**Kick-off: 1U rack power unit with two feeds**

Small server rooms and network closets hold a lot of equipment with only one power cord. Their owners often have two 120 V supplies, but the equipment can use only one. We need a 1U rack power distribution unit that shows its load current and transfers automatically between the two feeds.

**Market:** 5,000 a year, a middle-priced product.

**Use**
- Eight NEMA 5-15R outlets face the front aisle. Moulded plugs 32 mm wide must fit side by side.
- Each feed comes from a 15 A wall outlet up to 3 m behind the rack.
- 120 V, 50 or 60 Hz, 12 A continuous in total.
- Loads prefer the primary feed and return to it once it is steady. No transfer may interrupt them for more than 10 ms.
- A control fault must not switch off healthy loads.
- Either cord may be pulled under load; its exposed plug must be dead.
- Total amps must be readable from 3 m. Each outlet and feed shows its state.

**Optional network card**
- Our existing card switches single outlets. It is 59 mm wide, 1.6 mm thick, about 110 mm deep, with ten contacts.
- Two M3 screws hold its faceplate, lower left and upper right, 74.4 mm apart across and 18.6 mm in height.
- It is fitted from the front. No finger may reach mains through the opening.

**Rack**
- EIA-310: 482.6 mm over the ears, holes 465.1 mm across and 31.75 mm apart in height, 450 mm between posts, 44.45 mm high.
- Front mounting only. Everything but the cords stays within 450 mm behind the rack face.
- 6 kg at most, with both cords.

**Loads and safety**
- Plugs: 200 N push, 67 N pull. Input cords: 150 N pull.
- Earth terminal to touchable metal: 0.1 ohm at most.
- Creepage: 2.5 mm from mains to earth; 5 mm to low voltage and between feeds.
- Dry rooms, 0 to 40 °C, no routine service.

**Design reasoning**

**What decides the design**

The front has to hold eight outlets, a card and a display in 1U. The loads must survive a dead feed, a stopped processor and a pulled cord. Structurally, the worst cases are a 200 N push on one outlet and 150 N on a cord.

**1. One row across the front**

Two rows of 27 mm outlet faces need 54 mm of height, so there is one row. At 36.2 mm pitch it takes 280.4 mm. The 82 mm card faceplate and a 65 mm display panel fill the rest of the 444 mm front. A 32 mm plug leaves 4.2 mm to its neighbour. The feeds enter at the rear.

From front to back come the outlets, the relays, two feed boards and the rear fittings. This order keeps most mains wires short and gives a case 368 mm deep.

**2. A closed case of 1 mm steel**

A tray carries everything, and a plain channel covers its top and sides. Both are DC01 steel. The sheet is about 0.43 m², so 0.43 × 7.85 = 3.4 kg. Sheet of 1.5 mm would add 1.7 kg and take the unit past 6 kg.

I estimate 16 W of internal loss. The case has 0.4 m² of surface, so at 6 W/m²K it rises 16 / (0.4 × 6) = 7 K in free air, with no fan, filter or vents. Neighbours that cover the top and floor leave only 0.07 m², and a rise of up to 16 / (0.07 × 6) = 38 K.

Seven countersunk screws tie the cover to the tray's top lips, so the front wall is held at top and bottom when a plug is pushed. Four more hold the sides.

Between the outlets, a plain 1 mm wall would still yield under a 200 N push. Eight 2 mm steel ribs are therefore glued behind it, one to the right of each outlet. The left-hand end has no room for a flat rib, so a 1 mm end rib stands edge-on behind the wall there, glued to the tray's side.

**3. Transfer by relays**

Triacs would switch faster, but at about 1.2 V each, two poles lose 2 × 1.2 × 12 = 29 W, more than the whole unit does now. Two changeover relays switch line and neutral instead. The secondary lies on their closed contacts and the primary on their open ones. A blade leaves one contact before it reaches the other, so the contacts cannot join the feeds. Between two live feeds the processor also times the change to the current's zero, so that no arc follows the blade.

The processor holds both relays in while the primary is good. Their coil driver also depends on the primary's own 12 V, so a dead primary releases them even with the processor stopped, though more slowly. That could outlast 10 ms, so a circuit on the primary's feed board must sense lost mains by itself and release them. It must also hold them in when the processor resets or stops with the primary still live.

**4. A pulled plug must be dead**

If a changeover contact welds, it could feed the loose plug. Each feed therefore has two isolating relays, one a pole, with a 3 mm open gap. Their coils run only from that feed's supply, so pulling the cord opens them.

**5. Outlets that stay on**

Each outlet's line passes through a normally closed relay. Normally open relays would drop every load at a processor reset. The network card energises a coil to switch an outlet off.

**6. Mains kept off the relay board**

Soldered relay contacts would put 12 A on the relay board. A 10 mm track in 70 µm copper is only 0.7 mm², against 2.1 mm² for 14 AWG wire. I use 20 A relays with their coils soldered and their contacts on 6.3 mm tabs at the board's edges. The relay board then carries low voltage only.

Neutral and earth run along the outlets in straight 2.4 mm tinned copper wires, soldered into forks on the contacts. At 15 A the neutral carries 15 / 4.5 = 3.3 A/mm². Bare neutral and earth stay 3.2 mm apart there.

Each feed has its own board, meant for voltage sensing and an isolated 12 V supply, which are not in the model yet. Line and neutral cross it for only 26 mm, in wide copper on both faces. Either supply runs the logic. Flame-retardant film lies between these boards and the floor.

**7. Reading the load**

The common line passes once through a current transformer. Its 11 mm bore clears the 9 × 4.4 mm crimped terminal, which is 10 mm across the diagonal, so the wire can be finished before it is threaded.

Two digits 19 mm high read 0 to 19 A. An unbroken tinted film covers them and the two feed lamps. Eight more lamps sit under the outlets.

**8. The card opening**

Two moulded PA6 guides hold the card's edges in 2 mm grooves and lead it to a socket on the control board. Each guide has a shield 90 mm long and 26 mm high. It leaves 5.4 mm below the cover and 10.6 mm above the floor, less than a 12 mm finger. A steel plate closes the opening when there is no card.

**9. Cords and rack**

The primary has a fixed 3.66 m cord, so the feed in normal use has no coupler to work loose. The secondary plugs into a C14 inlet, and a 2 mm spring-wire bail holds its connector. Each feed has a 15 A thermal breaker.

Two 2 mm steel brackets fit either end of the case. Over their legs the unit is 448 mm wide, inside the 450 mm opening. Their screws are countersunk because only 1 mm is left each side.

**Making 5,000 a year**

- Tray and cover: turret punched and press-braked, with one bend radius. This volume does not need dedicated dies for such large blanks.
- Brackets, ribs and slot cover: press dies, with rounded corners.
- Card guides: one injection-moulded shape for both sides, with draft, a slide for the groove and a pin for the screw hole.
- Film, tape and insulators: steel-rule dies.
- Bail: CNC wire bender. Buses: wire cut to length and tinned.
- Sheet-steel parts: powder coated, with threads and earth points masked.
- Boards: etched and soldered.
- Bought: outlets, relays, inlet, breakers, cords, transformer, display, terminals and fasteners.

**Putting it together**

1. Glue the ribs into the bare tray with an epoxy that stands the powder oven. Once it has set, press standoffs, nuts and studs into the bare sheet, then coat it.
2. Fit the lamp and display boards while the front is open.
3. Snap in the outlets, then solder the buses.
4. Fit the rear fittings and earth wires. The primary cord's earth goes first, under its own nut, with slack so that it is the last core to go taut.
5. Lay the insulators; fit the feed, relay and control boards, then the card guides.
6. Thread the common line, push on the terminals and plug in the ribbons.
7. Lay the cover behind the tray, connect its earth lead and close the case.
8. Fit the slot cover, film and bail. Calibrate, test, and pack the brackets loose.

**Check against the brief**

- Rack fit: met. The case is 44 mm high, the ears span 482.6 mm and the holes match. The bail, thrown fully back, stands about 9 mm above the cover, so a unit above that is as deep or deeper limits its swing. One that reaches over the bail stops it short of the 35° at which the connector comes free, as the bail then stands 1.4 mm above the cover; the bail must be reshaped for that.
- Front mounting: to be tested for droop. Half of 6 kg puts 29.4 × 184 / 31.75 = 170 N on each upper rack screw.
- Reach behind the rack face: met, 404 mm to the closed bail.
- Mass: not shown. The estimate of about 5.5 kg with both cords is too close to the 6 kg limit; the boards' parts and the wiring must be added up, and a unit weighed.
- Eight outlets and plug spacing: met, 36.2 mm pitch.
- Feed distance: to be checked in the rack. The 3.66 m cords leave 0.66 m beyond the 3 m, for the way through the rack and any difference in height.
- 12 A at 40 °C: to be tested, also between tight neighbours that cover the top and floor. There the case could near 78 °C, so the breakers and relays must first be checked against their ratings at that heat.
- Interruption under 10 ms: to be tested at 50 and 60 Hz, also with the processor stopped. The relays drop out in 5 ms, and detection adds to that.
- Return to the primary and dead plugs: the relays and their mains wires are drawn, but the electronics that drive them must still be designed; then to be tested.
- Control faults: not met until the transfer relays have their own circuit; then to be tested.
- Display from 3 m: met by the usual 1:200 rule, which asks for 15 mm digits. All ten state lamps are present.
- Card fit: met across, with 0.3 mm play at each edge, and at the faceplate's screws, 74.4 by 18.6 mm apart. Depth is to be tested with a card, whose tongue must end well beyond 108 mm, but not beyond 116 mm, behind the front face. Finger safety: to be tested with a probe.
- Plug forces: to be tested. Taken as two 11.1 mm webs, 42 mm long and hinged at both ends, the plain wall would see 100 × (42 / 4 − 25 / 8) / 1.85 mm³, about 400 MPa, well above the steel's minimum yield of 140 MPa. An 8 × 2 mm rib is nearly six times as stiff as its web, so it takes 85% of the 740 N mm: 0.85 × 740 / 5.33 mm³, about 120 MPa. The web keeps about 60 MPa. The glue at each end of a rib holds 0.85 × 50 = 43 N, about 1 MPa over the last 5 mm. The left-hand outlet is the worst place, with only 2.5 mm of wall outside it. There the end rib passes 100 N to the tray's side, with less than 0.2 MPa in its glue.
- Cord pull: to be tested. At the bail's lugs, 75 N × 5.5 mm / 0.79 mm³ gives about 520 MPa in the 2 mm wire. Wire of 1.6 mm, with 0.40 mm³, would see about 1,000 MPa, high even for spring wire.
- Earth resistance: to be tested, at every touchable piece.
- Creepage: to be tested. The neutral forks stand 4.5 mm above the lamp board's rear edge, so its copper stops 5 mm short of that edge beneath them. The lowest relay tabs are 4.6 mm above the relay board, whose copper must also keep back there.
- No routine service: met; there is no fan or filter.
- Middle price: not costed; parts, tooling and labour must be priced before release.

Two questions to the buyer remain open. The outlets have no surge protection, and replacing the unit means shutting down or moving its loads: may either stay so?

**Transfer relays that still need their own circuit**

The model that follows shows the boards without their processor, voltage sensing and supplies. It also has no separate circuit for the transfer relays, and that holds up release. Two things are still to be worked out: how soon the circuit can tell a dead feed from the mains' own zeros, and what holds the relays in without the processor.

design.py (build123d, millimetres) builds the pieces and their assembly, and ends with product, the parts list, where each made piece names the folder of its shop programs. Its other words: bodies: what moves as one, the first standing still; joins: how the copies of a body hold; joints: a tree, each at 0 in the pose drawn; after: joints that move first; holds_by: the pair that keeps a setting, or hand, or load; stops: copies that meet at the end of a range; cables: drawn only; order: each copy with the way it comes from, and how far; show: about six seconds of the product at work; comes_out: pulls right out; beside: lies by the product; bends: pressed aside as the other moves; yearly: how many are made in a year; spec: the ratings, loads, sizes and flows of such a product; tools: tool points with their payload. Part 1 of 2:

FILE: design.py
"""1U metered power distribution unit with automatic transfer switch: two 120 V inputs, eight NEMA 5-15R outlets."""
from math import radians, tan

from build123d import *


# Case: x = 0 in the middle, y = 0 on the front face
WIDTH, DEPTH, HEIGHT = 444, 368, 44
SHEET, BEND_R, CORNER = 1, 0.8, 1
EDGE_BREAK = 0.2  # cut edges that a hand meets are brushed at the bench before the powder
COAT_GAP = 0.3  # between tray and cover sides, for the powder and the scatter of the bends
TRAY_X, TRAY_H = WIDTH / 2 - SHEET - COAT_GAP, HEIGHT - SHEET
INSET = SHEET + BEND_R + 0.5  # corner reliefs end this far inside the walls' outer faces
LIP, SIDE_H = 11.5, 41  # top lips and side walls under the cover
SKIRT_Z = 0.5  # lower edge of the cover
COLLAR_H = 1.1  # extruded and tapped M3
CLINCH_D, CLINCH_HOLE, CLINCH_H = 7.9, 5.4, 2  # self-clinching M4 nuts
COVER_SCREWS = [(DEPTH / 2 + dy, HEIGHT / 2) for dy in (-70, 70)]  # y, z on each side
LIP_Y = 7  # flush screws tie the lips to the cover, against the push and pull of plugs
LIP_SCREWS = [(x, LIP_Y) for x in (-180, -60, 60, 180)] + [(x, DEPTH - LIP_Y) for x in (-110, 0, 110)]
FLAT_HEADS = {3: (5.5, 4.1, 0.9), 4: (7.5, 4.7, 1.7)}  # thread: countersink, its hole, height of the undercut head

# Rack brackets: EIA-310 19 inch 1U; supplied loose, for either end of the case
RACK_PANEL, RACK_HOLES, RACK_RISE = 482.6, 465.1, 31.75
BRACKET_T, BRACKET_R, BRACKET_L, BRACKET_H, BRACKET_CORNER = 2, 1, 90, 43.6, 3
EAR_W = (RACK_PANEL - WIDTH) / 2
RACK_SLOT_L, RACK_SLOT_W = 8, 6.8
BRACKET_SCREWS = [(y, z) for y in (55, 80) for z in (-12, 12)]  # from the ear's face and mid-height, behind the outlets' terminals
BRACKET_SEATS = [(y, HEIGHT / 2 + z) for d, z in BRACKET_SCREWS for y in (d, DEPTH - d)]
BRACKET_CLEAR = 5

# Outlets: bought snap-in NEMA 5-15R, earth to the right; their own z points out of the front face
OUTLET_PITCH, OUTLET_Z = 36.2, 26
OUTLET_XS = [-205.7 + i * OUTLET_PITCH for i in range(8)]
ROW_X = sum(OUTLET_XS) / len(OUTLET_XS)
FACE, FACE_H, FACE_WALL = 27, 4, 2
BLADE_X, BLADE_Y, EARTH_X = -5.9, 6.35, 6
SLOT_W, LINE_SLOT, NEUTRAL_SLOT, EARTH_HOLE = 2.1, 7, 8.6, 5.3
BASE, BASE_FLOOR, BASE_BACK = 24.8, -18, -20
OUTLET_CUT = BASE + 0.3
BARB_W, BARB, BARB_Z = 9, 0.75, -SHEET - 0.15  # snaps behind the coated wall
BLADE_SPAN, EARTH_SPAN = 3.6, 8.4  # between the leaves of a contact
TAB_W, TAB_T, TAB_L, TAB_CHAMFER, EYE_D, EYE_BACK = 6.3, 0.8, 9, 0.8, 1.65, 4  # IEC 61210 tab; its eye takes a receptacle's detent
TAB_Y, EYE_Y = BLADE_Y + BLADE_SPAN / 2, TAB_L - EYE_BACK - BASE_BACK
FORK_W = 7.5  # the neutral and earth contacts end in solder forks
LAMP_HOLE, LAMP_Y, LAMP_DROP = 2.4, 8.5, 3.2  # a 3 mm lamp stands behind each hole: its pins' y, its axis under the board
LAMP_Z = 5

# Buses: a straight tinned wire is soldered into each row of forks
BUS_D, BUS_L, BUS_PLAY = 2.4, 7 * OUTLET_PITCH + 5, 0.1

# Ribs behind the front wall, against the push of plugs: flat ones beside the outlets, one edge-on at the left-hand end
RIB_W, RIB_L, RIB_T, RIB_Z, END_RIB_W = 8, 38, 2, 21, 18
RIB_XS = [x + OUTLET_PITCH / 2 for x in OUTLET_XS[:7]] + [OUTLET_XS[7] + 17]  # the last one clears the card guide

BAY_X, BAY_Z, BAY_W, BAY_H = 108.4, 27.7, 60, 20
PLATE_W, PLATE_H, PLATE_OVER_EARS, PLATE_EAR = 64.4, 25, 82, 6.4
PLATE_SCREWS = [(s * 37.2, s * (PLATE_H - PLATE_EAR) / 2) for s in (-1, 1)]
CARD_Z, GUIDE_X = 24.6, 35.8
GUIDE_SCREWS = [(BAY_X + s * GUIDE_X, CARD_Z) for s in (-1, 1)]
GUIDE_H, GUIDE_L, GROOVE_W, GUIDE_BOSS, GUIDE_PILOT = 6, 113, 2, 10, 2.4
GUIDE_FLOAT, DRAFT = 2, 0.6  # the rear screw stands in a slot
RAIL_X, GROOVE_X, LIP_X = 4, 6, 8.5  # from the screws toward the card
SOCKET_W, SOCKET_L, SOCKET_SLOT, FUNNEL = 20, 12, (15.4, 1.8, 8), 1  # takes the card's tongue of ten fingers, earth longest
SHIELD_T, SHIELD_L, SHIELD_H = 1.8, 90, 26  # keeps a finger in the open bay from the mains

# Display
WINDOW_X, WINDOW_Z, WINDOW_W, WINDOW_H = 179, 25.7, 30, 23
DIGIT_PITCH, DIGIT_W, DIGIT_H, STROKE, SLANT, DIGITS_T = 12.5, 9, 17, 2, 7, 8
DIGIT_RISE = 1  # over the window's middle
INPUT_LAMPS, INPUT_LAMP_D = [(199.9, 21.6), (199.9, 16.4)], 3
OVERLAY_X, OVERLAY_Z, OVERLAY_W, OVERLAY_H, OVERLAY_T = 185.3, 23.7, 65, 32.5, 0.25
ADHESIVE_T = 0.15  # double-sided tape under the film, cut away at the digits and lamps
DIGITS_W, DIGITS_H = WINDOW_W + 2, WINDOW_H + 2  # the tape laps on the display's face and closes the gap round it
WALL_WINDOW, WALL_LAMP_D = (DIGITS_W + 0.5, DIGITS_H + 0.5), 4  # under the overlay

# Boards: (left, front, right, rear) and screws, in the case's x and y (the display board's in x and -z)
BOARD_T, BOARD_HOLE, STANDOFF_D, LOW, MIDDLE, HIGH = 1.6, 3.2, 4.2, 6, 8, 20
BOARD_TOP = LOW + BOARD_T
POWER_BOARD = (0, 0, 138, 60), [(28, 12), (28, 38), (133, 5), (133, 55)]  # from its own corner
POWER_CORNERS = [(-200, 220), (-52, 220)]  # one board for each input
POWER_SCREWS = [(x0 + x, y0 + y) for x0, y0 in POWER_CORNERS for x, y in POWER_BOARD[1]]
POLE_XS, PAD_Y, BOARD_TAB_Y, WIRE_HOLE = (11, 45), 12, 38, 2.5  # line and neutral come in on tabs and leave by soldered wires
RELAY_BOARD = (-208, 98, 60, 178), [(x, y) for x in (-202, 54) for y in (104, 172)] + [(-69, 138)]
CONTROL_BOARD = (BAY_X - 43, 108, BAY_X + 43, 190), [(x, y) for y in (SHEET + GUIDE_L, 184) for x, _ in GUIDE_SCREWS]
LAMP_BOARD = (-211, 4, 86, 22), [(x, 17) for x in (*[o + OUTLET_PITCH / 2 for o in OUTLET_XS[0:7:3]], 81)]
DISPLAY_BOARD = (153.5, -39, 217, -6), [(158, -16), (158, -33), (201, -33)]
FILM_T, FILM_RIM, FILM_HOLE = 0.5, 4, 5  # insulator under the power board
POWER_HEADER, LAMP_HEADER, DISPLAY_HEADER = (121, 17), (69, 17.5), (210.5, -31)
RELAY_HEADERS = {"control": (50, 138), "primary": (-69, 155), "secondary": (21, 155)}
CONTROL_HEADERS = {"relays": (72, 159), "lamps": (72, 130), "display": (145, 150)}

# Relays: the coil is soldered to the relay board, the contacts come out on tabs in one end
RELAY_W, RELAY_L, RELAY_TAB_L, RELAY_TAB_ZS, RELAY_ROOF = 12.7, 33, 8, (5, 13, 21), 4
RELAY_XS, OUTLET_ROW, TRANSFER_ROW = [-174 + 30 * i for i in range(8)], 100, 176  # y of the ends with the tabs
POLES = RELAY_XS[1:4], RELAY_XS[4:7]  # line, neutral: the primary's isolator, the changeover, the secondary's isolator
SENSOR_X, SENSOR_Y, SENSOR_RISE, SENSOR_BORE = -194, 150, 12.5, 11  # current transformer round the common line wire, whose terminal passes the bore

# Rear wall and earth
REAR_Z, CORD_X, INLET_X, LUG_X, BREAKER_XS = 20, -110, 0, 45, (-75, -40)
INLET_W, INLET_H = 27.5, 20  # cut-out of the IEC 60320 C14 inlet
SNAP_D, SNAP_FLATS = 15.9, 14.3  # double-D hole of bushing and breakers
CORD_D, WIRE_D, PUSH_ON_L = 9.2, 3.2, 21
STUD_X, STUD_Y, COVER_STUD_Y, STUD_D, STUD_L = -140, 305, 335, 4, 16
WASHER_T, SLOT_WASHER_T, RING_T, NUT_H = 0.5, 0.4, 0.8, 3.2
BAIL_D, BAIL_R, BAIL_PIVOT, BAIL_REACH, BAIL_OPEN = 2, 4, 5.5, 31.9, 113  # swings down behind the C13's shoulder and clips on its boot
BAIL_HALF = [(15, 0, 0), (24.5, 0, 0), (16, -7, BAIL_REACH), (6.5, -7, BAIL_REACH), (7.7, 7.4, BAIL_REACH)]
BAIL_LINE = BAIL_HALF + [(-x, y, z) for x, y, z in BAIL_HALF[::-1]]

UP, DOWN = (Align.CENTER, Align.CENTER, Align.MIN), (Align.CENTER, Align.CENTER, Align.MAX)
FRONT = Plane.XZ  # u = x, v = z, normal out of the front


def strip(points, thickness, radius):
    """Section of bent sheet about its middle line; radius is the inside one."""
    with BuildSketch() as section:
        with BuildLine() as middle:
            FilletPolyline(*points, radius=radius + thickness / 2)
        trace(middle.line, line_width=thickness)
    return section.sketch


def double_d(play=0):
    with BuildSketch() as hole:
        Circle((SNAP_D - play) / 2)
        Rectangle(SNAP_D, SNAP_FLATS - play, mode=Mode.INTERSECT)
    return hole.sketch


def make_tray():
    m = SHEET / 2
    with BuildPart() as tray:
        with BuildSketch(Plane.YZ):  # floor, front and rear walls, lips
            add(strip([(LIP, TRAY_H - m), (m, TRAY_H - m), (m, m), (DEPTH - m, m), (DEPTH - m, TRAY_H - m), (DEPTH - LIP, TRAY_H - m)], SHEET, BEND_R))
        extrude(amount=TRAY_X - INSET, both=True)
        with BuildSketch(FRONT.offset(-DEPTH / 2)):  # side walls
            add(strip([(m - TRAY_X, SIDE_H), (m - TRAY_X, m), (TRAY_X - m, m), (TRAY_X - m, SIDE_H)], SHEET, BEND_R))
        extrude(amount=DEPTH / 2 - INSET, both=True)
        with Locations((0, m, TRAY_H / 2), (0, DEPTH - m, TRAY_H / 2)):  # the walls' ends close the corners
            Box(2 * TRAY_X, SHEET, TRAY_H - 2 * INSET)
        ends = tray.edges().filter_by(Axis.Z).group_by(Axis.X)
        chamfer(ends[0] + ends[-1], EDGE_BREAK)
        with BuildSketch(FRONT):
            with Locations([(x, OUTLET_Z) for x in OUTLET_XS]):
                Rectangle(OUTLET_CUT, OUTLET_CUT)
            with Locations([(x, LAMP_Z) for x in OUTLET_XS]):
                Circle(LAMP_HOLE / 2)
            with Locations((BAY_X, BAY_Z)):
                Rectangle(BAY_W, BAY_H)
            with Locations((WINDOW_X, WINDOW_Z)):
                Rectangle(*WALL_WINDOW)
            with Locations(INPUT_LAMPS):
                Circle(WALL_LAMP_D / 2)
            with Locations(GUIDE_SCREWS):
                Circle(BOARD_HOLE / 2)
            with Locations([(x, -z) for x, z in DISPLAY_BOARD[1]]):
                Circle(STANDOFF_D / 2)
        extrude(amount=-SHEET, mode=Mode.SUBTRACT)
        with BuildSketch(FRONT.offset(-DEPTH)):
            with Locations((INLET_X, REAR_Z)):
                Rectangle(INLET_W, INLET_H)
            with Locations([(x, REAR_Z) for x in (CORD_X, *BREAKER_XS)]):
                add(double_d())
        extrude(amount=SHEET, mode=Mode.SUBTRACT)
        with Locations(POWER_SCREWS + RELAY_BOARD[1] + CONTROL_BOARD[1] + LAMP_BOARD[1]):
            Cylinder(STANDOFF_D / 2, SHEET, align=UP, mode=Mode.SUBTRACT)
        with Locations(STUDS[0]):
            Cylinder(STUD_D / 2, SHEET, align=UP, mode=Mode.SUBTRACT)
        with Locations(NUT_SEATS):
            Cylinder(CLINCH_HOLE / 2, SHEET, align=DOWN, mode=Mode.SUBTRACT)
        with Locations([front(BAY_X + x, BAY_Z + z) for x, z in PLATE_SCREWS] + cover_seats(TRAY_X, TRAY_H)):  # M3 collars
            Cylinder((3 + SHEET) / 2, SHEET + COLLAR_H, align=DOWN)
            Cylinder(3 / 2, SHEET + COLLAR_H, align=DOWN, mode=Mode.SUBTRACT)
    return tray.part


def make_wall_rib(width=RIB_W, thickness=RIB_T):
    with BuildPart() as rib:
        with BuildSketch():
            RectangleRounded(width, RIB_L, CORNER)
        extrude(amount=thickness)
    return rib.part


def make_end_rib():
    return make_wall_rib(END_RIB_W, SHEET)


def make_cover():
    x, z = (WIDTH - SHEET) / 2, HEIGHT - SHEET / 2
    sink, hole, _ = FLAT_HEADS[3]
    with BuildPart() as cover:
        with BuildSketch(FRONT):
            add(strip([(-x, SKIRT_Z), (-x, z), (x, z), (x, SKIRT_Z)], SHEET, BEND_R))
        extrude(amount=-DEPTH)
        cut_faces = [*cover.faces().filter_by(Axis.Y), *cover.faces().group_by(Axis.Z)[0]]
        chamfer({edge for face in cut_faces for edge in face.edges()}, EDGE_BREAK)
        with Locations(cover_seats(WIDTH / 2, HEIGHT)):
            CounterSinkHole(hole / 2, sink / 2, SHEET, 90)
        with Locations(sides(BRACKET_SEATS, WIDTH / 2)):
            CounterSinkHole(BRACKET_CLEAR / 2, BRACKET_CLEAR / 2 + EDGE_BREAK, SHEET, 90)
        with Locations(STUDS[1]):
            Cylinder(STUD_D / 2, SHEET, align=UP, mode=Mode.SUBTRACT)
    return cover.part


def make_rack_bracket():
    """The leg lies on z = 0, the ear's face on x = 0."""
    m = BRACKET_T / 2
    sink, hole, _ = FLAT_HEADS[4]
    with BuildPart() as bracket:
        with BuildSketch(Plane.XZ):
            add(strip([(m, EAR_W), (m, m), (BRACKET_L, m)], BRACKET_T, BRACKET_R))
        extrude(amount=BRACKET_H / 2, both=True)
        fillet(bracket.edges().filter_by(Axis.X).group_by(Axis.Z)[-1] + bracket.edges().filter_by(Axis.Z).group_by(Axis.X)[-1], BRACKET_CORNER)
        with BuildSketch(Plane.YZ):
            with Locations([(s * RACK_RISE / 2, (RACK_HOLES - WIDTH) / 2) for s in (-1, 1)]):
                SlotOverall(RACK_SLOT_L, RACK_SLOT_W, rotation=90)
        extrude(amount=BRACKET_T, mode=Mode.SUBTRACT)
        with Locations([(x, y, BRACKET_T) for x, y in BRACKET_SCREWS]):
            CounterSinkHole(hole / 2, sink / 2, BRACKET_T, 90)
    return bracket.part


def make_slot_cover():
    with BuildPart() as plate:
        with BuildSketch() as outline:
            Rectangle(PLATE_W, PLATE_H)
            with Locations([(s * PLATE_OVER_EARS / 4, y) for s, (_, y) in zip((-1, 1), PLATE_SCREWS)]):
                Rectangle(PLATE_OVER_EARS / 2, PLATE_EAR)
            fillet(outline.vertices(), CORNER)
            with Locations(PLATE_SCREWS):
                Circle(BOARD_HOLE / 2, mode=Mode.SUBTRACT)
        extrude(amount=SHEET)
    return plate.part


def make_overlay(thickness=OVERLAY_T):
    """One unbroken tinted film; the digits and the input lamps shine through it."""
    with BuildPart() as overlay:
        with BuildSketch(), Locations((OVERLAY_X, OVERLAY_Z)):
            RectangleRounded(OVERLAY_W, OVERLAY_H, CORNER)
        extrude(amount=thickness)
    return overlay.part


def make_overlay_adhesive():
    with BuildPart() as tape:
        add(make_overlay(ADHESIVE_T))
        with BuildSketch():
            with Locations((WINDOW_X, WINDOW_Z)):
                RectangleRounded(WINDOW_W, WINDOW_H, CORNER / 2)
            with Locations(INPUT_LAMPS):
                Circle(INPUT_LAMP_D / 2)
        extrude(amount=ADHESIVE_T, mode=Mode.SUBTRACT)
    return tape.part


def make_bus():
    with BuildPart() as bus:
        with BuildSketch(Plane.YZ):
            Circle(BUS_D / 2)
        extrude(amount=BUS_L / 2, both=True)
    return bus.part


def make_cord_bail():
    with BuildPart() as bail:
        with BuildLine() as path:
            FilletPolyline(*BAIL_LINE, radius=BAIL_R)
        with BuildSketch(Plane.YZ.offset(BAIL_LINE[0][0])):
            Circle(BAIL_D / 2)
        sweep(path=path.line)
    return bail.part


def card_groove():
    """Seen from the card, with a funnel at its mouth."""
    with BuildSketch() as groove:
        Polygon((-1, 0), (GUIDE_L + 4, 0), (GUIDE_L + 4, GROOVE_W / 2), (4, GROOVE_W / 2), (-1, GROOVE_W), align=None)
        mirror(groove.sketch, Plane.XZ)
    return groove.sketch


def make_card_guide():
    with BuildPart() as guide:
        with BuildSketch():
            with Locations((RAIL_X, 0)):
                Rectangle(LIP_X - RAIL_X, GUIDE_L + 3, align=(Align.MIN, Align.MIN))
            Rectangle(GUIDE_H, GUIDE_BOSS, align=(Align.CENTER, Align.MIN))
            with Locations((0, GUIDE_L)):
                SlotCenterToCenter(GUIDE_FLOAT, GUIDE_H, rotation=90)
        extrude(amount=GUIDE_H / 2, both=True, taper=DRAFT)
        with BuildSketch(), Locations((RAIL_X, 0)):
            Rectangle(SHIELD_T, SHIELD_L, align=(Align.MIN, Align.MIN))
        extrude(amount=SHIELD_H / 2, both=True, taper=DRAFT)
        with Locations((0, 0.5)):  # web between bosses and rail
            Box(RAIL_X + 0.5, GUIDE_L - 0.5, 2, align=(Align.MIN, Align.MIN, Align.CENTER))
        with BuildSketch(Plane.YZ.offset(GROOVE_X)):
            add(card_groove())
        extrude(amount=LIP_X - GROOVE_X, mode=Mode.SUBTRACT)
        with BuildSketch(), Locations((0, GUIDE_L)):
            SlotCenterToCenter(GUIDE_FLOAT, BOARD_HOLE, rotation=90)
        extrude(amount=GUIDE_H / 2, both=True, taper=-DRAFT, mode=Mode.SUBTRACT)
        with BuildSketch(Plane.XZ):
            Circle(GUIDE_PILOT / 2)
        extrude(amount=-GUIDE_BOSS, taper=DRAFT, mode=Mode.SUBTRACT)
    return guide.part


def make_panel(edges, holes, thickness=BOARD_T, hole=BOARD_HOLE, rim=0):
    x0, y0, x1, y1 = edges
    with BuildPart() as panel:
        with BuildSketch():
            with Locations(((x0 + x1) / 2, (y0 + y1) / 2)):
                Rectangle(x1 - x0 + 2 * rim, y1 - y0 + 2 * rim)
            with Locations(holes):
                Circle(hole / 2, mode=Mode.SUBTRACT)
        extrude(amount=thickness)
    return panel.part


def make_power_board():
    with BuildPart() as board:
        add(make_panel(*POWER_BOARD))
        with Locations([(x, PAD_Y) for x in POLE_XS]):
            Hole(WIRE_HOLE / 2)
    return board.part


def make_relay_board():
    return make_panel(*RELAY_BOARD)


def make_control_board():
    return make_panel(*CONTROL_BOARD)


def make_lamp_board():
    return make_panel(*LAMP_BOARD)


def make_display_board():
    return make_panel(*DISPLAY_BOARD)


def make_insulator():
    return make_panel(*POWER_BOARD, FILM_T, FILM_HOLE, FILM_RIM)

# Bought parts
def make_outlet():
    with BuildPart() as outlet:
        with BuildSketch():
            RectangleRounded(FACE, FACE, 0.8)
        extrude(amount=FACE_H, taper=1)
        fillet(outlet.edges().group_by(Axis.Z)[-1], 0.5)
        with BuildSketch():
            RectangleRounded(BASE, BASE, CORNER)
        extrude(amount=BASE_BACK)
        with BuildSketch(Plane.YZ) as barbs:
            Polygon((BASE / 2 - 0.5, BARB_Z), (BASE / 2 - 0.5, BARB_Z - 6), (BASE / 2 + BARB, BARB_Z - 0.6), (BASE / 2 + BARB, BARB_Z), align=None)
            mirror(barbs.sketch_local, Plane.YZ)
        extrude(amount=BARB_W / 2, both=True)
        under_face = Plane.XY.offset(FACE_H - FACE_WALL)
        with BuildSketch(under_face):  # a pocket for each contact
            with Locations((BLADE_X, BLADE_Y), (BLADE_X, -BLADE_Y)):
                Rectangle(NEUTRAL_SLOT, BLADE_SPAN + 2)
            with Locations((EARTH_X, 0)):
                Rectangle(EARTH_SPAN + 1.2, TAB_W + 0.4)
        extrude(amount=BASE_FLOOR - under_face.origin.Z, mode=Mode.SUBTRACT)
        with Locations((BLADE_X, TAB_Y, BASE_BACK)):
            Box(TAB_W, TAB_T, BASE_FLOOR - BASE_BACK, align=UP, mode=Mode.SUBTRACT)
        with Locations((BLADE_X, -TAB_Y, BASE_BACK), (EARTH_X, 0, BASE_BACK)):
            Box(TAB_T, TAB_W, BASE_FLOOR - BASE_BACK + TAB_T / 2, align=UP, mode=Mode.SUBTRACT)
        with BuildSketch(under_face):
            with Locations((BLADE_X, BLADE_Y)):
                Rectangle(LINE_SLOT, SLOT_W)
            with Locations((BLADE_X, -BLADE_Y)):
                Rectangle(NEUTRAL_SLOT, SLOT_W)
            with Locations((EARTH_X, 0)):
                Circle(EARTH_HOLE / 2)
                Rectangle(EARTH_HOLE / 2, EARTH_HOLE, align=(Align.MIN, Align.CENTER))
        extrude(amount=FACE_WALL, mode=Mode.SUBTRACT)
        mouths = outlet.faces().sort_by(Axis.Z)[-1].inner_wires()
        chamfer([edge for mouth in mouths for edge in mouth.edges()], 0.3)
    return outlet.part


def make_contact(across, span, gap, tail_y, forked):
    """One of the outlet's own spring contacts, with a push-on tab or a fork for the bus."""
    grip, floor = (gap + TAB_T) / 2, BASE_FLOOR + TAB_T / 2
    leaf = [(grip + 1.2, 1.4), (grip, -1.4), (span / 2, -13), (span / 2, floor)]
    with BuildPart() as contact:
        with BuildSketch(across):
            add(strip(leaf + [(-u, z) for u, z in leaf[::-1]], TAB_T, TAB_T))
        extrude(amount=TAB_W / 2, both=True)
        with BuildSketch(Plane.YZ.shift_origin((0, tail_y, 0)) if forked else Plane.XZ.offset(-tail_y)) as tail:
            with Locations((0, BASE_BACK)):
                Rectangle(TAB_W, floor - BASE_BACK + (0 if forked else tail_y), align=(Align.CENTER, Align.MIN))
                Rectangle(FORK_W if forked else TAB_W, TAB_L, align=(Align.CENTER, Align.MAX))
            chamfer(tail.vertices().group_by(Axis.Y)[0], TAB_CHAMFER)
            with Locations((0, -EYE_Y)):
                Circle((BUS_D + BUS_PLAY if forked else EYE_D) / 2, mode=Mode.SUBTRACT)
                if forked:
                    Rectangle(BUS_D + BUS_PLAY, EYE_BACK, align=(Align.CENTER, Align.MAX), mode=Mode.SUBTRACT)
        extrude(amount=TAB_T / 2, both=True)
    return contact.part

def make_card_socket():
    with BuildPart() as socket:
        Box(SOCKET_W, 2 * (CARD_Z - HIGH - BOARD_T), SOCKET_L, align=DOWN)
        Box(*SOCKET_SLOT, align=DOWN, mode=Mode.SUBTRACT)
        chamfer(socket.faces().sort_by(Axis.Z)[-1].inner_wires()[0].edges(), FUNNEL)
    return socket.part


def segments(lit):
    """The segments that are lit, or dark, when the display reads 15. The tens digit has only the two bars of a 1."""
    w, h, k, lean = DIGIT_W / 2, DIGIT_H / 2, STROKE / 2, tan(radians(SLANT))
    bars = dict(a=(0, h), b=(w, h / 2), c=(w, -h / 2), d=(0, -h), e=(-w, -h / 2), f=(-w, h / 2), g=(0, 0))
    with BuildSketch() as bars_on:
        for x0, names in zip((-DIGIT_PITCH / 2 - w, DIGIT_PITCH / 2 - w), ("bc", "acdfg") if lit else ("", "be")):
            for x, y in map(bars.get, names):
                n = (h / 2 if x else w) - 0.25
                bar = [(-n, 0), (k - n, -k), (n - k, -k), (n, 0), (n - k, k), (k - n, k)]
                bar = [(-v, u) for u, v in bar] if x else bar
                Polygon(*[(x0 + x + u + (y + v) * lean, DIGIT_RISE + y + v) for u, v in bar], align=None)
    return bars_on.sketch


def make_digit_mask():
    with BuildPart() as mask:
        with BuildSketch(Plane.XY.offset(1)):
            Rectangle(DIGITS_W, DIGITS_H)
            add(segments(True), mode=Mode.SUBTRACT)
        extrude(amount=DIGITS_T - 1)
        with BuildSketch(Plane.XY.offset(DIGITS_T)):
            add(segments(False))
        extrude(amount=-0.1, mode=Mode.SUBTRACT)
    return mask.part


def make_led_digits():
    with BuildPart() as digits:
        Box(DIGITS_W, DIGITS_H, 1, align=UP)
        extrude(segments(True), amount=DIGITS_T)
    return digits.part


def make_input_led():
    with BuildPart() as led:
        Cylinder(2, 4, align=UP)  # spacer and flange
        Cylinder(INPUT_LAMP_D / 2, DIGITS_T - 0.05, align=UP)
        fillet(led.edges().sort_by(Axis.Z)[-1], 1)
    return led.part


def make_outlet_led():
    with BuildPart() as led:
        with Locations((0, LAMP_DROP, -LAMP_Y)):
            Box(4.6, 5.5, 6.4, align=(Align.CENTER, Align.MAX, Align.CENTER))  # right-angle holder under the board
        with Locations((0, 0, -LAMP_Y)):
            Cylinder(INPUT_LAMP_D / 2, LAMP_Y - SHEET, align=UP)
        fillet(led.edges().sort_by(Axis.Z)[-1], 1.2)
    return led.part


def make_current_transformer():
    with BuildPart() as sensor:
        with BuildSketch(Plane.XZ):
            Rectangle(24, SENSOR_RISE, align=(Align.CENTER, Align.MIN))
            with Locations((0, SENSOR_RISE)):
                Circle(12)
                Circle(SENSOR_BORE / 2, mode=Mode.SUBTRACT)
        extrude(amount=5.5, both=True)
    return sensor.part


def make_relay(tabs):
    """Stands on z = 0; its tabs point to -y."""
    with BuildPart() as relay:
        Box(RELAY_W, RELAY_L, RELAY_TAB_ZS[tabs - 1] + RELAY_ROOF, align=(Align.CENTER, Align.MIN, Align.MIN))
        with Locations([(0, -RELAY_TAB_L / 2, z) for z in RELAY_TAB_ZS[:tabs]]):
            Box(TAB_W, RELAY_TAB_L, TAB_T)
        chamfer(relay.edges().filter_by(Axis.Z).group_by(Axis.Y)[0], TAB_CHAMFER)
    return relay.part


def make_pan_screw(d, length, head, high):
    with BuildPart() as screw:
        Cylinder(head / 2, high, align=UP)
        fillet(screw.edges().sort_by(Axis.Z)[-1], 0.55 * high)
        Cylinder(d / 2, length, align=DOWN)
        with Locations((0, 0, high)), PolarLocations(0, 2, angular_range=180):
            Box(d, d / 4, 0.6 * high, align=DOWN, mode=Mode.SUBTRACT)
    return screw.part


def make_flat_screw(d, length):
    head, _, high = FLAT_HEADS[d]
    with BuildPart() as screw:
        Cone(head / 2 - high, head / 2, high, align=DOWN)
        Cylinder(d / 2, length, align=DOWN)
        with PolarLocations(0, 2, angular_range=180):
            Box(0.8 * d, d / 5, d / 3, align=DOWN, mode=Mode.SUBTRACT)
    return screw.part


def make_ring(outside, bore, high):  # standoffs and washers
    with BuildPart() as ring:
        Cylinder(outside / 2, high, align=UP)
        Hole(bore / 2)
    return ring.part


def make_clinch_nut():
    with BuildPart() as nut:
        Cylinder(CLINCH_D / 2, CLINCH_H, align=UP)
        Cylinder(CLINCH_HOLE / 2, SHEET - 0.1, align=DOWN)
        Hole(4 / 2)
    return nut.part


def make_earth_stud():
    with BuildPart() as stud:
        Cylinder(STUD_D / 2, STUD_L, align=UP)
        chamfer(stud.edges().sort_by(Axis.Z)[-1], 0.45)
    return stud.part


def make_nut():
    with BuildPart() as nut:
        with BuildSketch():
            RegularPolygon(3.5, 6, major_radius=False)
            Circle(STUD_D / 2, mode=Mode.SUBTRACT)
        extrude(amount=NUT_H)
    return nut.part


def make_ring_terminal():
    with BuildPart() as terminal:
        with BuildSketch():
            Circle(4.25)
            Rectangle(8, 3.4, align=(Align.MIN, Align.CENTER))
            Circle(2.15, mode=Mode.SUBTRACT)
        extrude(amount=RING_T)
        with BuildSketch(Plane.YZ.offset(7.8)), Locations((0, 2)):
            Circle(2.45)
        extrude(amount=10.5)
    return terminal.part


def make_push_on():
    with BuildPart() as terminal:
        Box(9, 4.4, 12, align=UP)
        Cylinder(2.2, PUSH_ON_L, align=UP)
        Box(TAB_W, TAB_T - 0.08, TAB_L, align=UP, mode=Mode.SUBTRACT)  # its curls spring on the tab
    return terminal.part


def make_board_tab():
    with BuildPart() as tab:
        Box(TAB_W, TAB_T, TAB_L, align=UP)
        Box(8, TAB_T, 1, align=UP)
    return tab.part


def inlet_mouth(play=0):
    with BuildSketch() as mouth:
        Rectangle(24.6 - play, 16.6 - play)
        chamfer(mouth.vertices().group_by(Axis.Y)[-1], 5)
    return mouth.sketch


INLET_PINS, INLET_BACK, INLET_FLOOR = [(-7, -2), (7, -2), (0, 2)], -16, -13.5  # line, neutral, earth
BREAKER_TABS, BREAKER_BACK = [(0, -3.5), (0, 3.5)], -32


def make_inlet():  # IEC 60320 C14
    with BuildPart() as inlet:
        with BuildSketch():
            RectangleRounded(38, 24, 2)
        extrude(amount=3)
        with GridLocations(35, 0, 2, 1):  # lugs for the bail
            Box(3, 7, BAIL_PIVOT + 3.5, align=UP)
        with BuildSketch(Plane.YZ), Locations((0, BAIL_PIVOT)):
            Circle(BAIL_D / 2 + 0.1)
        extrude(amount=19, both=True, mode=Mode.SUBTRACT)
        with BuildSketch():
            RectangleRounded(INLET_W - 0.4, INLET_H - 0.4, 2.3)
        extrude(amount=INLET_BACK)
        with BuildSketch(Plane.XZ) as snaps:
            Polygon((INLET_W / 2 - 0.5, BARB_Z), (INLET_W / 2 - 0.5, -8), (INLET_W / 2 + BARB, BARB_Z), align=None)
            mirror(snaps.sketch_local, Plane.YZ)
        extrude(amount=4, both=True)
        with BuildSketch(Plane.XY.offset(INLET_FLOOR)):
            add(inlet_mouth())
        extrude(amount=3 - INLET_FLOOR, mode=Mode.SUBTRACT)
        for (x, y), long in zip(INLET_PINS, (12.5, 12.5, 15.5)):  # earth makes first
            with Locations((x, y, INLET_FLOOR)):
                Box(2, 4, long, align=UP)
            with Locations((x, y, INLET_BACK)):
                Box(TAB_T, TAB_W, 8, align=DOWN)
    return inlet.part


def make_cord_connector():  # IEC 60320 C13
    with BuildPart() as connector:
        with BuildSketch(Plane.XY.offset(INLET_FLOOR)):
            add(inlet_mouth(0.9))
            with Locations(INLET_PINS):
                Rectangle(2.1, 4.4, mode=Mode.SUBTRACT)
        extrude(amount=18)
        with BuildSketch(Plane.XY.offset(INLET_FLOOR + 18)):
            RectangleRounded(28, 20, 4)
        with BuildSketch(Plane.XY.offset(35)):
            RectangleRounded(24, 17, 3)
        loft()
        with Locations((0, 0, 35)):
            Cone(6.5, 5.5, 15, align=UP)
    return connector.part


def make_snap_body(head, high, back, barb_z):
    """Snaps into a double-D hole."""
    with BuildPart() as body:
        extrude(double_d(0.2), amount=back)
        with Locations((0, 0, barb_z)):
            Cone(SNAP_D / 2 - 0.9, SNAP_D / 2 + 0.5, 8, align=DOWN)
        Box(2 * SNAP_D, SNAP_FLATS - 0.2, -2 * back, mode=Mode.INTERSECT)
        Cylinder(head / 2, high, align=UP)
        fillet(body.edges().sort_by(Axis.Z)[-1], 0.8)
    return body.part


def make_bushing():
    with BuildPart() as bushing:
        add(make_snap_body(18.9, 8, -12, BARB_Z))
        Hole(CORD_D / 2)
    return bushing.part


def make_breaker():
    with BuildPart() as breaker:
        add(make_snap_body(18.5, 3, BREAKER_BACK, BARB_Z))
        Cylinder(4, 7, align=UP)  # reset button
        with Locations([(x, y, BREAKER_BACK) for x, y in BREAKER_TABS]):
            Box(TAB_W, TAB_T, 8, align=DOWN)
    return breaker.part


def make_plug_body():
    with BuildPart() as body:
        with BuildSketch():
            RectangleRounded(26, 27, 8)
        extrude(amount=5)
        with BuildSketch(Plane.XY.offset(5)):
            RectangleRounded(26, 27, 8)
        with BuildSketch(Plane.XY.offset(26)):
            RectangleRounded(16.6, 14.6, 6)
        loft()
        with Locations((0, 0, 26)):
            Cone(6.8, 5.6, 20, align=UP)
    return body.part


def make_plug_pins():  # NEMA 5-15P
    with BuildPart() as pins:
        with Locations((-BLADE_Y, -BLADE_X), (BLADE_Y, -BLADE_X)):
            Box(1.52, 6.35, 17.5, align=DOWN)
        with Locations((0, -EARTH_X)):
            Cylinder(4.75 / 2, 20.6, align=DOWN)
        fillet(pins.edges().sort_by(Axis.Z)[0], 1.9)
    return pins.part


# Places: z points out of the wall
def front(x, z, y=0):
    return Location((x, y, z), (90, 0, 0))


def rear(x):
    return Location(Plane((x, DEPTH, REAR_Z), x_dir=(-1, 0, 0), z_dir=(0, 1, 0)))


def sides(seats, x):
    return [Location((s * x, y, z), (0, s * 90, 0)) for s in (-1, 1) for y, z in seats]


def cover_seats(side, top):
    return sides(COVER_SCREWS, side) + [Pos(x, y, top) for x, y in LIP_SCREWS]


def relay_tab(x, y, level):
    """A tab of the relay at x in the row y."""
    return Location((x, y, BOARD_TOP + RELAY_TAB_ZS[level]), (90 if y == OUTLET_ROW else -90, 0, 0))


NUT_SEATS = sides(BRACKET_SEATS, TRAY_X) + [rear(LUG_X)]
OUTLETS = [front(x, OUTLET_Z) for x in OUTLET_XS]
WALL_RIBS = [front(x, RIB_Z, SHEET + RIB_T) for x in RIB_XS]
END_RIB = Location(Plane((2 * SHEET - TRAY_X, SHEET + END_RIB_W / 2, RIB_Z), x_dir=(0, -1, 0), z_dir=(-1, 0, 0)))  # flat on the tray's side
BUSES = [Pos(ROW_X + x, EYE_Y, OUTLET_Z + z) for x, z in ((BLADE_X, -TAB_Y), (EARTH_X, 0))]  # neutral, earth
WIRE_PADS, BOARD_TABS = [[(x0 + x, y0 + y) for x0, y0 in POWER_CORNERS for x in POLE_XS] for y in (PAD_Y, BOARD_TAB_Y)]  # primary L, N, secondary L, N
ISOLATOR_XS, CHANGEOVER_XS = [pole[i] for i in (0, 2) for pole in POLES], [pole[1] for pole in POLES]
PUSH_ONS = ([o * Location((BLADE_X, TAB_Y, BASE_BACK), (180, 0, 0)) for o in OUTLETS]  # 0 to 7: outlets
            + [Pos(x, y, BOARD_TOP + 1) for x, y in BOARD_TABS]  # 8 to 11
            + [rear(INLET_X) * Location((x, y, INLET_BACK), (180, 0, 90)) for x, y in INLET_PINS]  # 12 to 14
            + [rear(b) * Location((x, y, BREAKER_BACK), (180, 0, 0)) for b in BREAKER_XS for x, y in BREAKER_TABS]  # 15 to 18
            + [relay_tab(x, OUTLET_ROW, 1) for x in RELAY_XS]  # 19 to 26: to the outlets
            + [relay_tab(x, TRANSFER_ROW, level) for level in (0, 1) for x in ISOLATOR_XS + CHANGEOVER_XS]  # 27 to 38
            + [relay_tab(x, TRANSFER_ROW, 2) for x in CHANGEOVER_XS])  # 39 and 40
CHAIN = [relay_tab(x, OUTLET_ROW, 0) for x in RELAY_XS]  # the line loops from relay to relay
STUDS = [Pos(STUD_X, STUD_Y), Location((STUD_X, COVER_STUD_Y, HEIGHT), (180, 0, 0))]  # on bare metal, in the floor and in the cover
NUT_Z = SHEET + WASHER_T + RING_T  # the primary cord's earth has a nut of its own
TOP_NUT_Z = NUT_Z + NUT_H + 3 * RING_T + WASHER_T
RINGS = ([STUDS[0] * Location((0, 0, NUT_Z - RING_T), (0, 0, 45))]  # primary cord
         + [STUDS[0] * Location((0, 0, NUT_Z + NUT_H + i * RING_T), (0, 0, -45 - 90 * i)) for i in range(3)]  # inlet, earth bus, cover
         + [STUDS[1] * Location((0, 0, NUT_Z - RING_T), (0, 0, 180))])
PLUGS = [Location((x, DEPTH + 150, 13.5), (90, 0, 0)) for x in (CORD_X - 50, INLET_X - 50)]
BRACKETS = [Pos(60, DEPTH + y, 0) for y in (50, 110)]

if __name__ == "__main__":
    outlet, earth = make_outlet(), make_contact(Plane.XZ, EARTH_SPAN, 3.5, 0, True)
    blade, neutral = [make_contact(Plane.YZ, BLADE_SPAN, 0.2, s * BLADE_SPAN / 2, s < 0) for s in (1, -1)]
    power_board, insulator, relay, changeover = make_power_board(), make_insulator(), make_relay(2), make_relay(3)
    bus, stud, slot_washer = make_bus(), make_earth_stud(), make_ring(6, 3.2, SLOT_WASHER_T)
    guide, bracket, outlet_led, input_led = make_card_guide(), make_rack_bracket(), make_outlet_led(), make_input_led()
    low, middle, high = [make_ring(STANDOFF_D, 3, length) for length in (LOW, MIDDLE, HIGH)]
    screw, long_screw, tapping = make_pan_screw(3, 5, 5.6, 2.4), make_pan_screw(3, 12, 5.6, 2.4), make_pan_screw(2.9, 9.5, 5.6, 2.4)
    cover_screw, bracket_screw, washer, nut = make_flat_screw(3, 4), make_flat_screw(4, 8), make_ring(8, 4.3, WASHER_T), make_nut()
    push_on, tab, ring, breaker, plug, pins = make_push_on(), make_board_tab(), make_ring_terminal(), make_breaker(), make_plug_body(), make_plug_pins()
    clinch, wall_rib, display = make_clinch_nut(), make_wall_rib(), Location((0, DIGITS_T, 0), (-90, 0, 0))
    assembly = Compound(children=[
        Location() * make_tray(),  # Tray-1
        *[place * wall_rib for place in WALL_RIBS],  # Wall rib
        END_RIB * make_end_rib(),  # End rib-1
        Location() * make_cover(),  # Cover-1
        *[place * cover_screw for place in cover_seats(WIDTH / 2, HEIGHT)],  # Cover screw
        *[place * Location((0, 0, -SHEET), (180, 0, 0)) * clinch for place in NUT_SEATS],  # Clinch nut
        *[place * outlet for place in OUTLETS],  # Outlet
        *[place * Pos(BLADE_X, BLADE_Y) * blade for place in OUTLETS],  # Blade contact
        *[place * Pos(BLADE_X, -BLADE_Y) * neutral for place in OUTLETS],  # Neutral contact
        *[place * Pos(EARTH_X, 0) * earth for place in OUTLETS],  # Earth contact
        BUSES[0] * bus,  # Neutral bus-1
        BUSES[1] * bus,  # Earth bus-1
        front(BAY_X, BAY_Z) * make_slot_cover(),  # Slot cover-1
        *[front(BAY_X + x, BAY_Z + z, -SHEET) * slot_washer for x, z in PLATE_SCREWS],  # Slot washer
        *[front(BAY_X + x, BAY_Z + z, -SHEET - SLOT_WASHER_T) * screw for x, z in PLATE_SCREWS],  # Slot screw
        *[Location((x, SHEET, z), (0, a, 0)) * guide for (x, z), a in zip(GUIDE_SCREWS, (0, 180))],  # Card guide
        *[front(x, z) * tapping for x, z in GUIDE_SCREWS],  # Guide screw
        front(0, 0) * make_overlay_adhesive(),  # Overlay adhesive-1
        front(0, 0, -ADHESIVE_T) * make_overlay(),  # Overlay-1
        *[Pos(x, y) * low for x, y in POWER_SCREWS + RELAY_BOARD[1]],  # Low standoff
        *[Pos(x, y) * middle for x, y in LAMP_BOARD[1]],  # Lamp standoff
        *[Pos(x, y) * high for x, y in CONTROL_BOARD[1]],  # High standoff
        *[display * Pos(x, y, -DIGITS_T) * middle for x, y in DISPLAY_BOARD[1]],  # Display standoff
        *[Pos(x, y, SHEET) * insulator for x, y in POWER_CORNERS],  # Insulator
        *[Pos(x, y, LOW) * power_board for x, y in POWER_CORNERS],  # Power board
        Pos(0, 0, LOW) * make_relay_board(),  # Relay board-1
        *[Pos(x, OUTLET_ROW, BOARD_TOP) * relay for x in RELAY_XS],  # Outlet relay
        *[Location((x, TRANSFER_ROW, BOARD_TOP), (0, 0, 180)) * relay for x in ISOLATOR_XS],  # Isolating relay
        *[Location((x, TRANSFER_ROW, BOARD_TOP), (0, 0, 180)) * changeover for x in CHANGEOVER_XS],  # Transfer relay
        Pos(0, 0, MIDDLE) * make_lamp_board(),  # Lamp board-1
        Pos(0, 0, HIGH) * make_control_board(),  # Control board-1
        front(BAY_X, CARD_Z, CONTROL_BOARD[0][1]) * make_card_socket(),  # Card socket-1
        display * make_display_board(),  # Display board-1
        *[Pos(x, y, BOARD_TOP) * screw for x, y in POWER_SCREWS + RELAY_BOARD[1]],  # Board screw
        *[Pos(x, y, MIDDLE + BOARD_T) * screw for x, y in LAMP_BOARD[1]],  # Board screw
        *[Pos(x, y, HIGH + BOARD_T) * screw for x, y in CONTROL_BOARD[1][2:]],  # Board screw
        *[display * Pos(x, y, BOARD_T) * screw for x, y in DISPLAY_BOARD[1]],  # Board screw

        *[Pos(x, y, CARD_Z + GUIDE_H / 2) * long_screw for x, y in CONTROL_BOARD[1][:2]],  # Long screw
        *[front(x, MIDDLE - LAMP_DROP) * outlet_led for x in OUTLET_XS],  # Outlet LED
        *[front(x, z, DIGITS_T) * input_led for x, z in INPUT_LAMPS],  # Input LED
        front(WINDOW_X, WINDOW_Z, DIGITS_T) * make_led_digits(),  # LED digits-1
        front(WINDOW_X, WINDOW_Z, DIGITS_T) * make_digit_mask(),  # Digit mask-1
        Pos(SENSOR_X, SENSOR_Y, BOARD_TOP) * make_current_transformer(),  # Current transformer-1
        *[Pos(x, y, BOARD_TOP) * tab for x, y in BOARD_TABS],  # Board tab
        *[place * push_on for place in PUSH_ONS + CHAIN[-1:]],  # Push-on terminal
        *[place * push_on for place in CHAIN[:-1]],  # Twin terminal
        rear(INLET_X) * make_inlet(),  # Inlet-1
        rear(INLET_X) * make_cord_connector(),  # Cord connector-1
        rear(INLET_X) * Pos(0, 0, BAIL_PIVOT) * make_cord_bail(),  # Cord bail-1
        rear(CORD_X) * make_bushing(),  # Cord bushing-1
        *[rear(x) * breaker for x in BREAKER_XS],  # Breaker
        *[place * plug for place in PLUGS],  # Mains plug
        *[place * pins for place in PLUGS],  # Plug pins
        *[place * stud for place in STUDS],  # Earth stud
        *[place * washer for place in (STUDS[0] * Pos(0, 0, SHEET), STUDS[0] * Pos(0, 0, TOP_NUT_Z - WASHER_T), rear(LUG_X), STUDS[1] * Pos(0, 0, SHEET))],  # Toothed washer
        *[place * ring for place in RINGS],  # Earth ring terminal
        *[STUDS[i] * Pos(0, 0, z) * nut for i, z in ((0, NUT_Z), (0, TOP_NUT_Z), (1, NUT_Z))],  # Earth nut
        rear(LUG_X) * Pos(0, 0, WASHER_T) * make_pan_screw(4, 6, 8, 3.1),  # Ground lug screw-1
        *[place * bracket for place in BRACKETS],  # Rack bracket
        *[Location((160 + 12 * i, DEPTH + y, 0), (180, 0, 0)) * bracket_screw for y in (50, 110) for i in range(4)],  # Bracket screw
    ])

PX, NX, PY, NY, PZ, NZ = (1, 0, 0), (-1, 0, 0), (0, 1, 0), (0, -1, 0), (0, 0, 1), (0, 0, -1)


def copies(name, first, last):
    return [f"{name}-{i}" for i in range(first, last + 1)]


def made(name, material, finish, **more):
    return {name: {"folder": name.lower().replace(" ", "_"), "material": material, "finish": finish, **more}}


def bought(name, what, material, finish, grams, **more):
    return {name: {"bought": what, "material": material, "finish": finish, "grams": grams, **more}}


def thread(male, d, z0, z1):
    return [{"male": male, "d": d, "pitch": {3: 0.5, 4: 0.7}[d], "from": [0, 0, z0], "to": [0, 0, z1]}]


def put(names, way, travel):
    return {"put": names, "from": way, "travel": travel}


def cable(colour, *stops, d=WIRE_D):
    return {"d": d, "finish": colour + " plastic", "through": [["frame", point, way] for point, way in stops]}


def wire_end(terminal, way):
    """The wire leaves (1) or enters (-1) a push-on terminal."""
    return (terminal * Pos(0, 0, PUSH_ON_L)).position, way * terminal.z_axis.direction


def push_on_end(i, way):
    return wire_end(PUSH_ONS[i], way)


def transfer_end(x, level, way):
    return wire_end(relay_tab(x, TRANSFER_ROW, level), way)


def ring_end(i, way=-1):
    return (RINGS[i] * Pos(18.3, 0, 2)).position, way * RINGS[i].x_axis.direction


def bus_end(i, gap):
    """The wire is wrapped round a bus between two outlets, and soldered."""
    return (OUTLET_XS[gap] + OUTLET_PITCH / 2, EYE_Y + BUS_D / 2, BUSES[i].position.Z), NY


def over_tab(i):
    """The wire comes from the rear and turns down to a board tab."""
    x, y = BOARD_TABS[i]
    return ((x, y + 12, 38), NY), push_on_end(8 + i, -1)


def loop(colour, start, end):
    """Half a circle between two terminals that stand side by side."""
    (a, way), (b, _) = start, end
    return cable(colour, start, ((a + b) / 2 + way * (b - a).length / 2, (b - a).normalized()), end)

def feed(i, colour):
    """From a power board to its isolator."""
    (x, y), to = WIRE_PADS[i], ISOLATOR_XS[i]
    return cable(colour, ((x, y, BOARD_TOP), PZ), (((x + to) / 2, y - 10, 22 + 4 * i), (to - x, -20, 0)), transfer_end(to, 0, -1))


JACKET_END, SENSOR_Z, COLOURS = ((CORD_X, DEPTH - 20, REAR_Z), NY), BOARD_TOP + SENSOR_RISE, ("black", "white")
FLOOR_INSERTS = copies("Low standoff", 1, 13) + copies("Lamp standoff", 1, 4) + copies("High standoff", 1, 4) + ["Earth stud-1"]
OUTLET_RELAYS, REAR_RELAYS = copies("Outlet relay", 1, 8), copies("Isolating relay", 1, 4) + copies("Transfer relay", 1, 2)
CHAIN_TERMINALS = copies("Twin terminal", 1, 7) + ["Push-on terminal-42"]  # the last one holds a single wire
RELAY_NAME = "power relay, {}, 20 A 250 V, 12 V coil on solder pins, contacts on 6.3 mm tabs".format
PLUG_NAME = "NEMA mains plug 5-15P, 3.66 m cord SJT 14/3, 15 A"
OUTLET_NAME = "snap-in receptacle NEMA 5-15R, 15 A 125 V, UL 498, 27 mm square, 1 mm panel, line tab and bus forks"
DISPLAY_NAME = "two-digit seven-segment LED display, reads 0 to 19, 19 mm, green, tinted face 32 x 25, common cathode, 18 pins in rows 15.24 apart"

product = {
    "name": "1U metered PDU with automatic transfer switch",
    "yearly": 5000,
    "pieces": {
        **made("Tray", "steel DC01", "#1f2223 paint"),
        **made("Wall rib", "steel DC01", "#1f2223 paint"),
        **made("End rib", "steel DC01", "#1f2223 paint"),
        **made("Cover", "steel DC01", "#1f2223 paint"),
        **made("Slot cover", "steel DC01", "#1f2223 paint"),
        **made("Rack bracket", "steel DC01", "#1f2223 paint"),
        **made("Neutral bus", "copper", "tin", folder="bus"),
        **made("Earth bus", "copper", "tin", folder="bus"),
        **made("Cord bail", "stainless spring steel 301", "stainless steel", flexible=True),
        **made("Card guide", "PA6 V0", "black plastic"),
        **made("Overlay", "PC", "#56545e clear"),
        **made("Overlay adhesive", "PET", "#1c1d20 plastic"),
        **made("Insulator", "PC V0", "white plastic"),
        **made("Power board", "FR4", "green"),
        **made("Relay board", "FR4", "green"),
        **made("Control board", "FR4", "green"),
        **made("Lamp board", "FR4", "green"),
        **made("Display board", "FR4", "green"),
        "Slot screw": {"bought": "ISO7045 M3x5", "finish": "blackened steel"},
        "Guide screw": {"bought": "TAPPING 2.9x9.5", "finish": "blackened steel"},
        "Board screw": {"bought": "ISO7045 M3x5"},
        "Long screw": {"bought": "ISO7045 M3x12"},
        "Ground lug screw": {"bought": "ISO7045 M4x6"},
        "Clinch nut": {"bought": "CLINCH M4"},
        "Low standoff": {"bought": "STANDOFF M3x6"},
        "High standoff": {"bought": "STANDOFF M3x20"},
        "Lamp standoff": {"bought": "STANDOFF M3x8"},
        "Display standoff": {"bought": "STANDOFF M3x8"},
        "Earth stud": {"bought": "STUD M4x16"},
        "Earth nut": {"bought": "ISO4032 M4"},
        **bought("Outlet", OUTLET_NAME, "PA6 V0", "#2a2c2d plastic", 9),
        **bought("Blade contact", OUTLET_NAME, "brass", "brass", 1.5),
        **bought("Neutral contact", OUTLET_NAME, "brass", "brass", 1.5),
        **bought("Earth contact", OUTLET_NAME, "brass", "brass", 1.5),
        **bought("Card socket", "card-edge socket 2 x 5 at 2.54, right angle, for a 1.6 card", "PBT-GF30 V0", "black plastic", 2),
        **bought("Cover screw", "undercut flat head screw M3x4, cross recess", "steel", "blackened steel", 0.3, threads=thread(True, 3, -0.9, -4)),
        **bought("Bracket screw", "undercut flat head screw M4x8, cross recess", "steel", "blackened steel", 0.9, threads=thread(True, 4, -1.7, -8)),
        **bought("Toothed washer", "toothed lock washer DIN 6797 A M4", "spring steel", "zinc steel", 0.1),
        **bought("Slot washer", "toothed lock washer DIN 6797 A M3", "spring steel", "zinc steel", 0.05),
        **bought("Earth ring terminal", "ring terminal for M4 and 14 AWG, crimped", "copper, tinned", "tin", 0.8),
        **bought("Push-on terminal", "insulated crimp push-on receptacle 6.3 x 0.8, 1.5-2.5 mm2, 15 A", "brass, tinned", "blue plastic", 1.2),
        **bought("Twin terminal", "insulated crimp push-on receptacle 6.3 x 0.8, 4-6 mm2 (two wires of 14 AWG), 24 A", "brass, tinned", "yellow plastic", 1.5),
        **bought("Outlet relay", RELAY_NAME("normally closed"), "PBT-GF30 V0", "black plastic", 16),
        **bought("Isolating relay", RELAY_NAME("normally open, 3 mm gap"), "PBT-GF30 V0", "black plastic", 18),
        **bought("Transfer relay", RELAY_NAME("changeover, break before make, drops out in 5 ms"), "PBT-GF30 V0", "black plastic", 22),
        **bought("Board tab", "solder tab terminal 6.3 x 0.8, 20 A", "brass, tinned", "tin", 0.5),
        **bought("Outlet LED", "LED 3 mm green, 2 mA, in right-angle holder", "epoxy", "#2fbf6a plastic", 0.2),
        **bought("Input LED", "LED 3 mm green, on spacer", "epoxy", "#2fbf6a plastic", 0.2),
        **bought("LED digits", DISPLAY_NAME, "epoxy", "#2fd04a plastic", 2),
        **bought("Digit mask", DISPLAY_NAME, "PBT", "#352d3c plastic", 4),
        **bought("Current transformer", "current transformer 20 A 1000:1, 11 mm bore, board mount", "PBT", "black plastic", 16),
        **bought("Inlet", "IEC appliance inlet C14, 15 A 125 V, snap-in, 1 mm panel, with lugs for a 2 mm cord bail", "pa6", "black plastic", 11),
        **bought("Cord connector", "IEC connector C13, 15 A 125 V, moulded on the secondary cord", "pvc", "black plastic", 25),
        **bought("Cord bushing", "snap-in cord grip bushing for SJT 14/3, 15.9 double-D hole", "pa6", "black plastic", 3),
        **bought("Breaker", "thermal circuit breaker 15 A 250 V, push to reset, snap-in", "pa6", "black plastic", 12),
        **bought("Mains plug", PLUG_NAME, "pvc", "black plastic", 20),  # its cord weighs some 500 g more
        **bought("Plug pins", PLUG_NAME, "brass", "brass", 7),
    },
    "bodies": {"frame": ["Tray-1"], "secondary cord": ["Cord connector-1"], "bail": ["Cord bail-1"]},
    "joints": [{"name": "bail", "type": "hinge", "on": "frame", "moves": "bail", "at": [INLET_X, DEPTH + BAIL_PIVOT, REAR_Z], "axis": PX, "range": [0, BAIL_OPEN],
                "holds_by": ["Cord bail-1", "Cord connector-1"]},
               {"name": "unplug", "type": "slide", "on": "frame", "moves": "secondary cord", "at": [INLET_X, DEPTH, REAR_Z], "axis": PY, "range": [0, 20],
                "comes_out": True, "after": {"bail": 35}}],
    "stops": [{"joint": "unplug", "at": 0, "between": ["Cord connector-1", "Inlet-1"]}, {"joint": "bail", "at": 0, "between": ["Cord bail-1", "Cord connector-1"]},
              {"joint": "bail", "at": BAIL_OPEN, "between": ["Cord bail-1", "Cover-1"]}],
    "bends": [["Cord bail-1", "Cord connector-1"]],
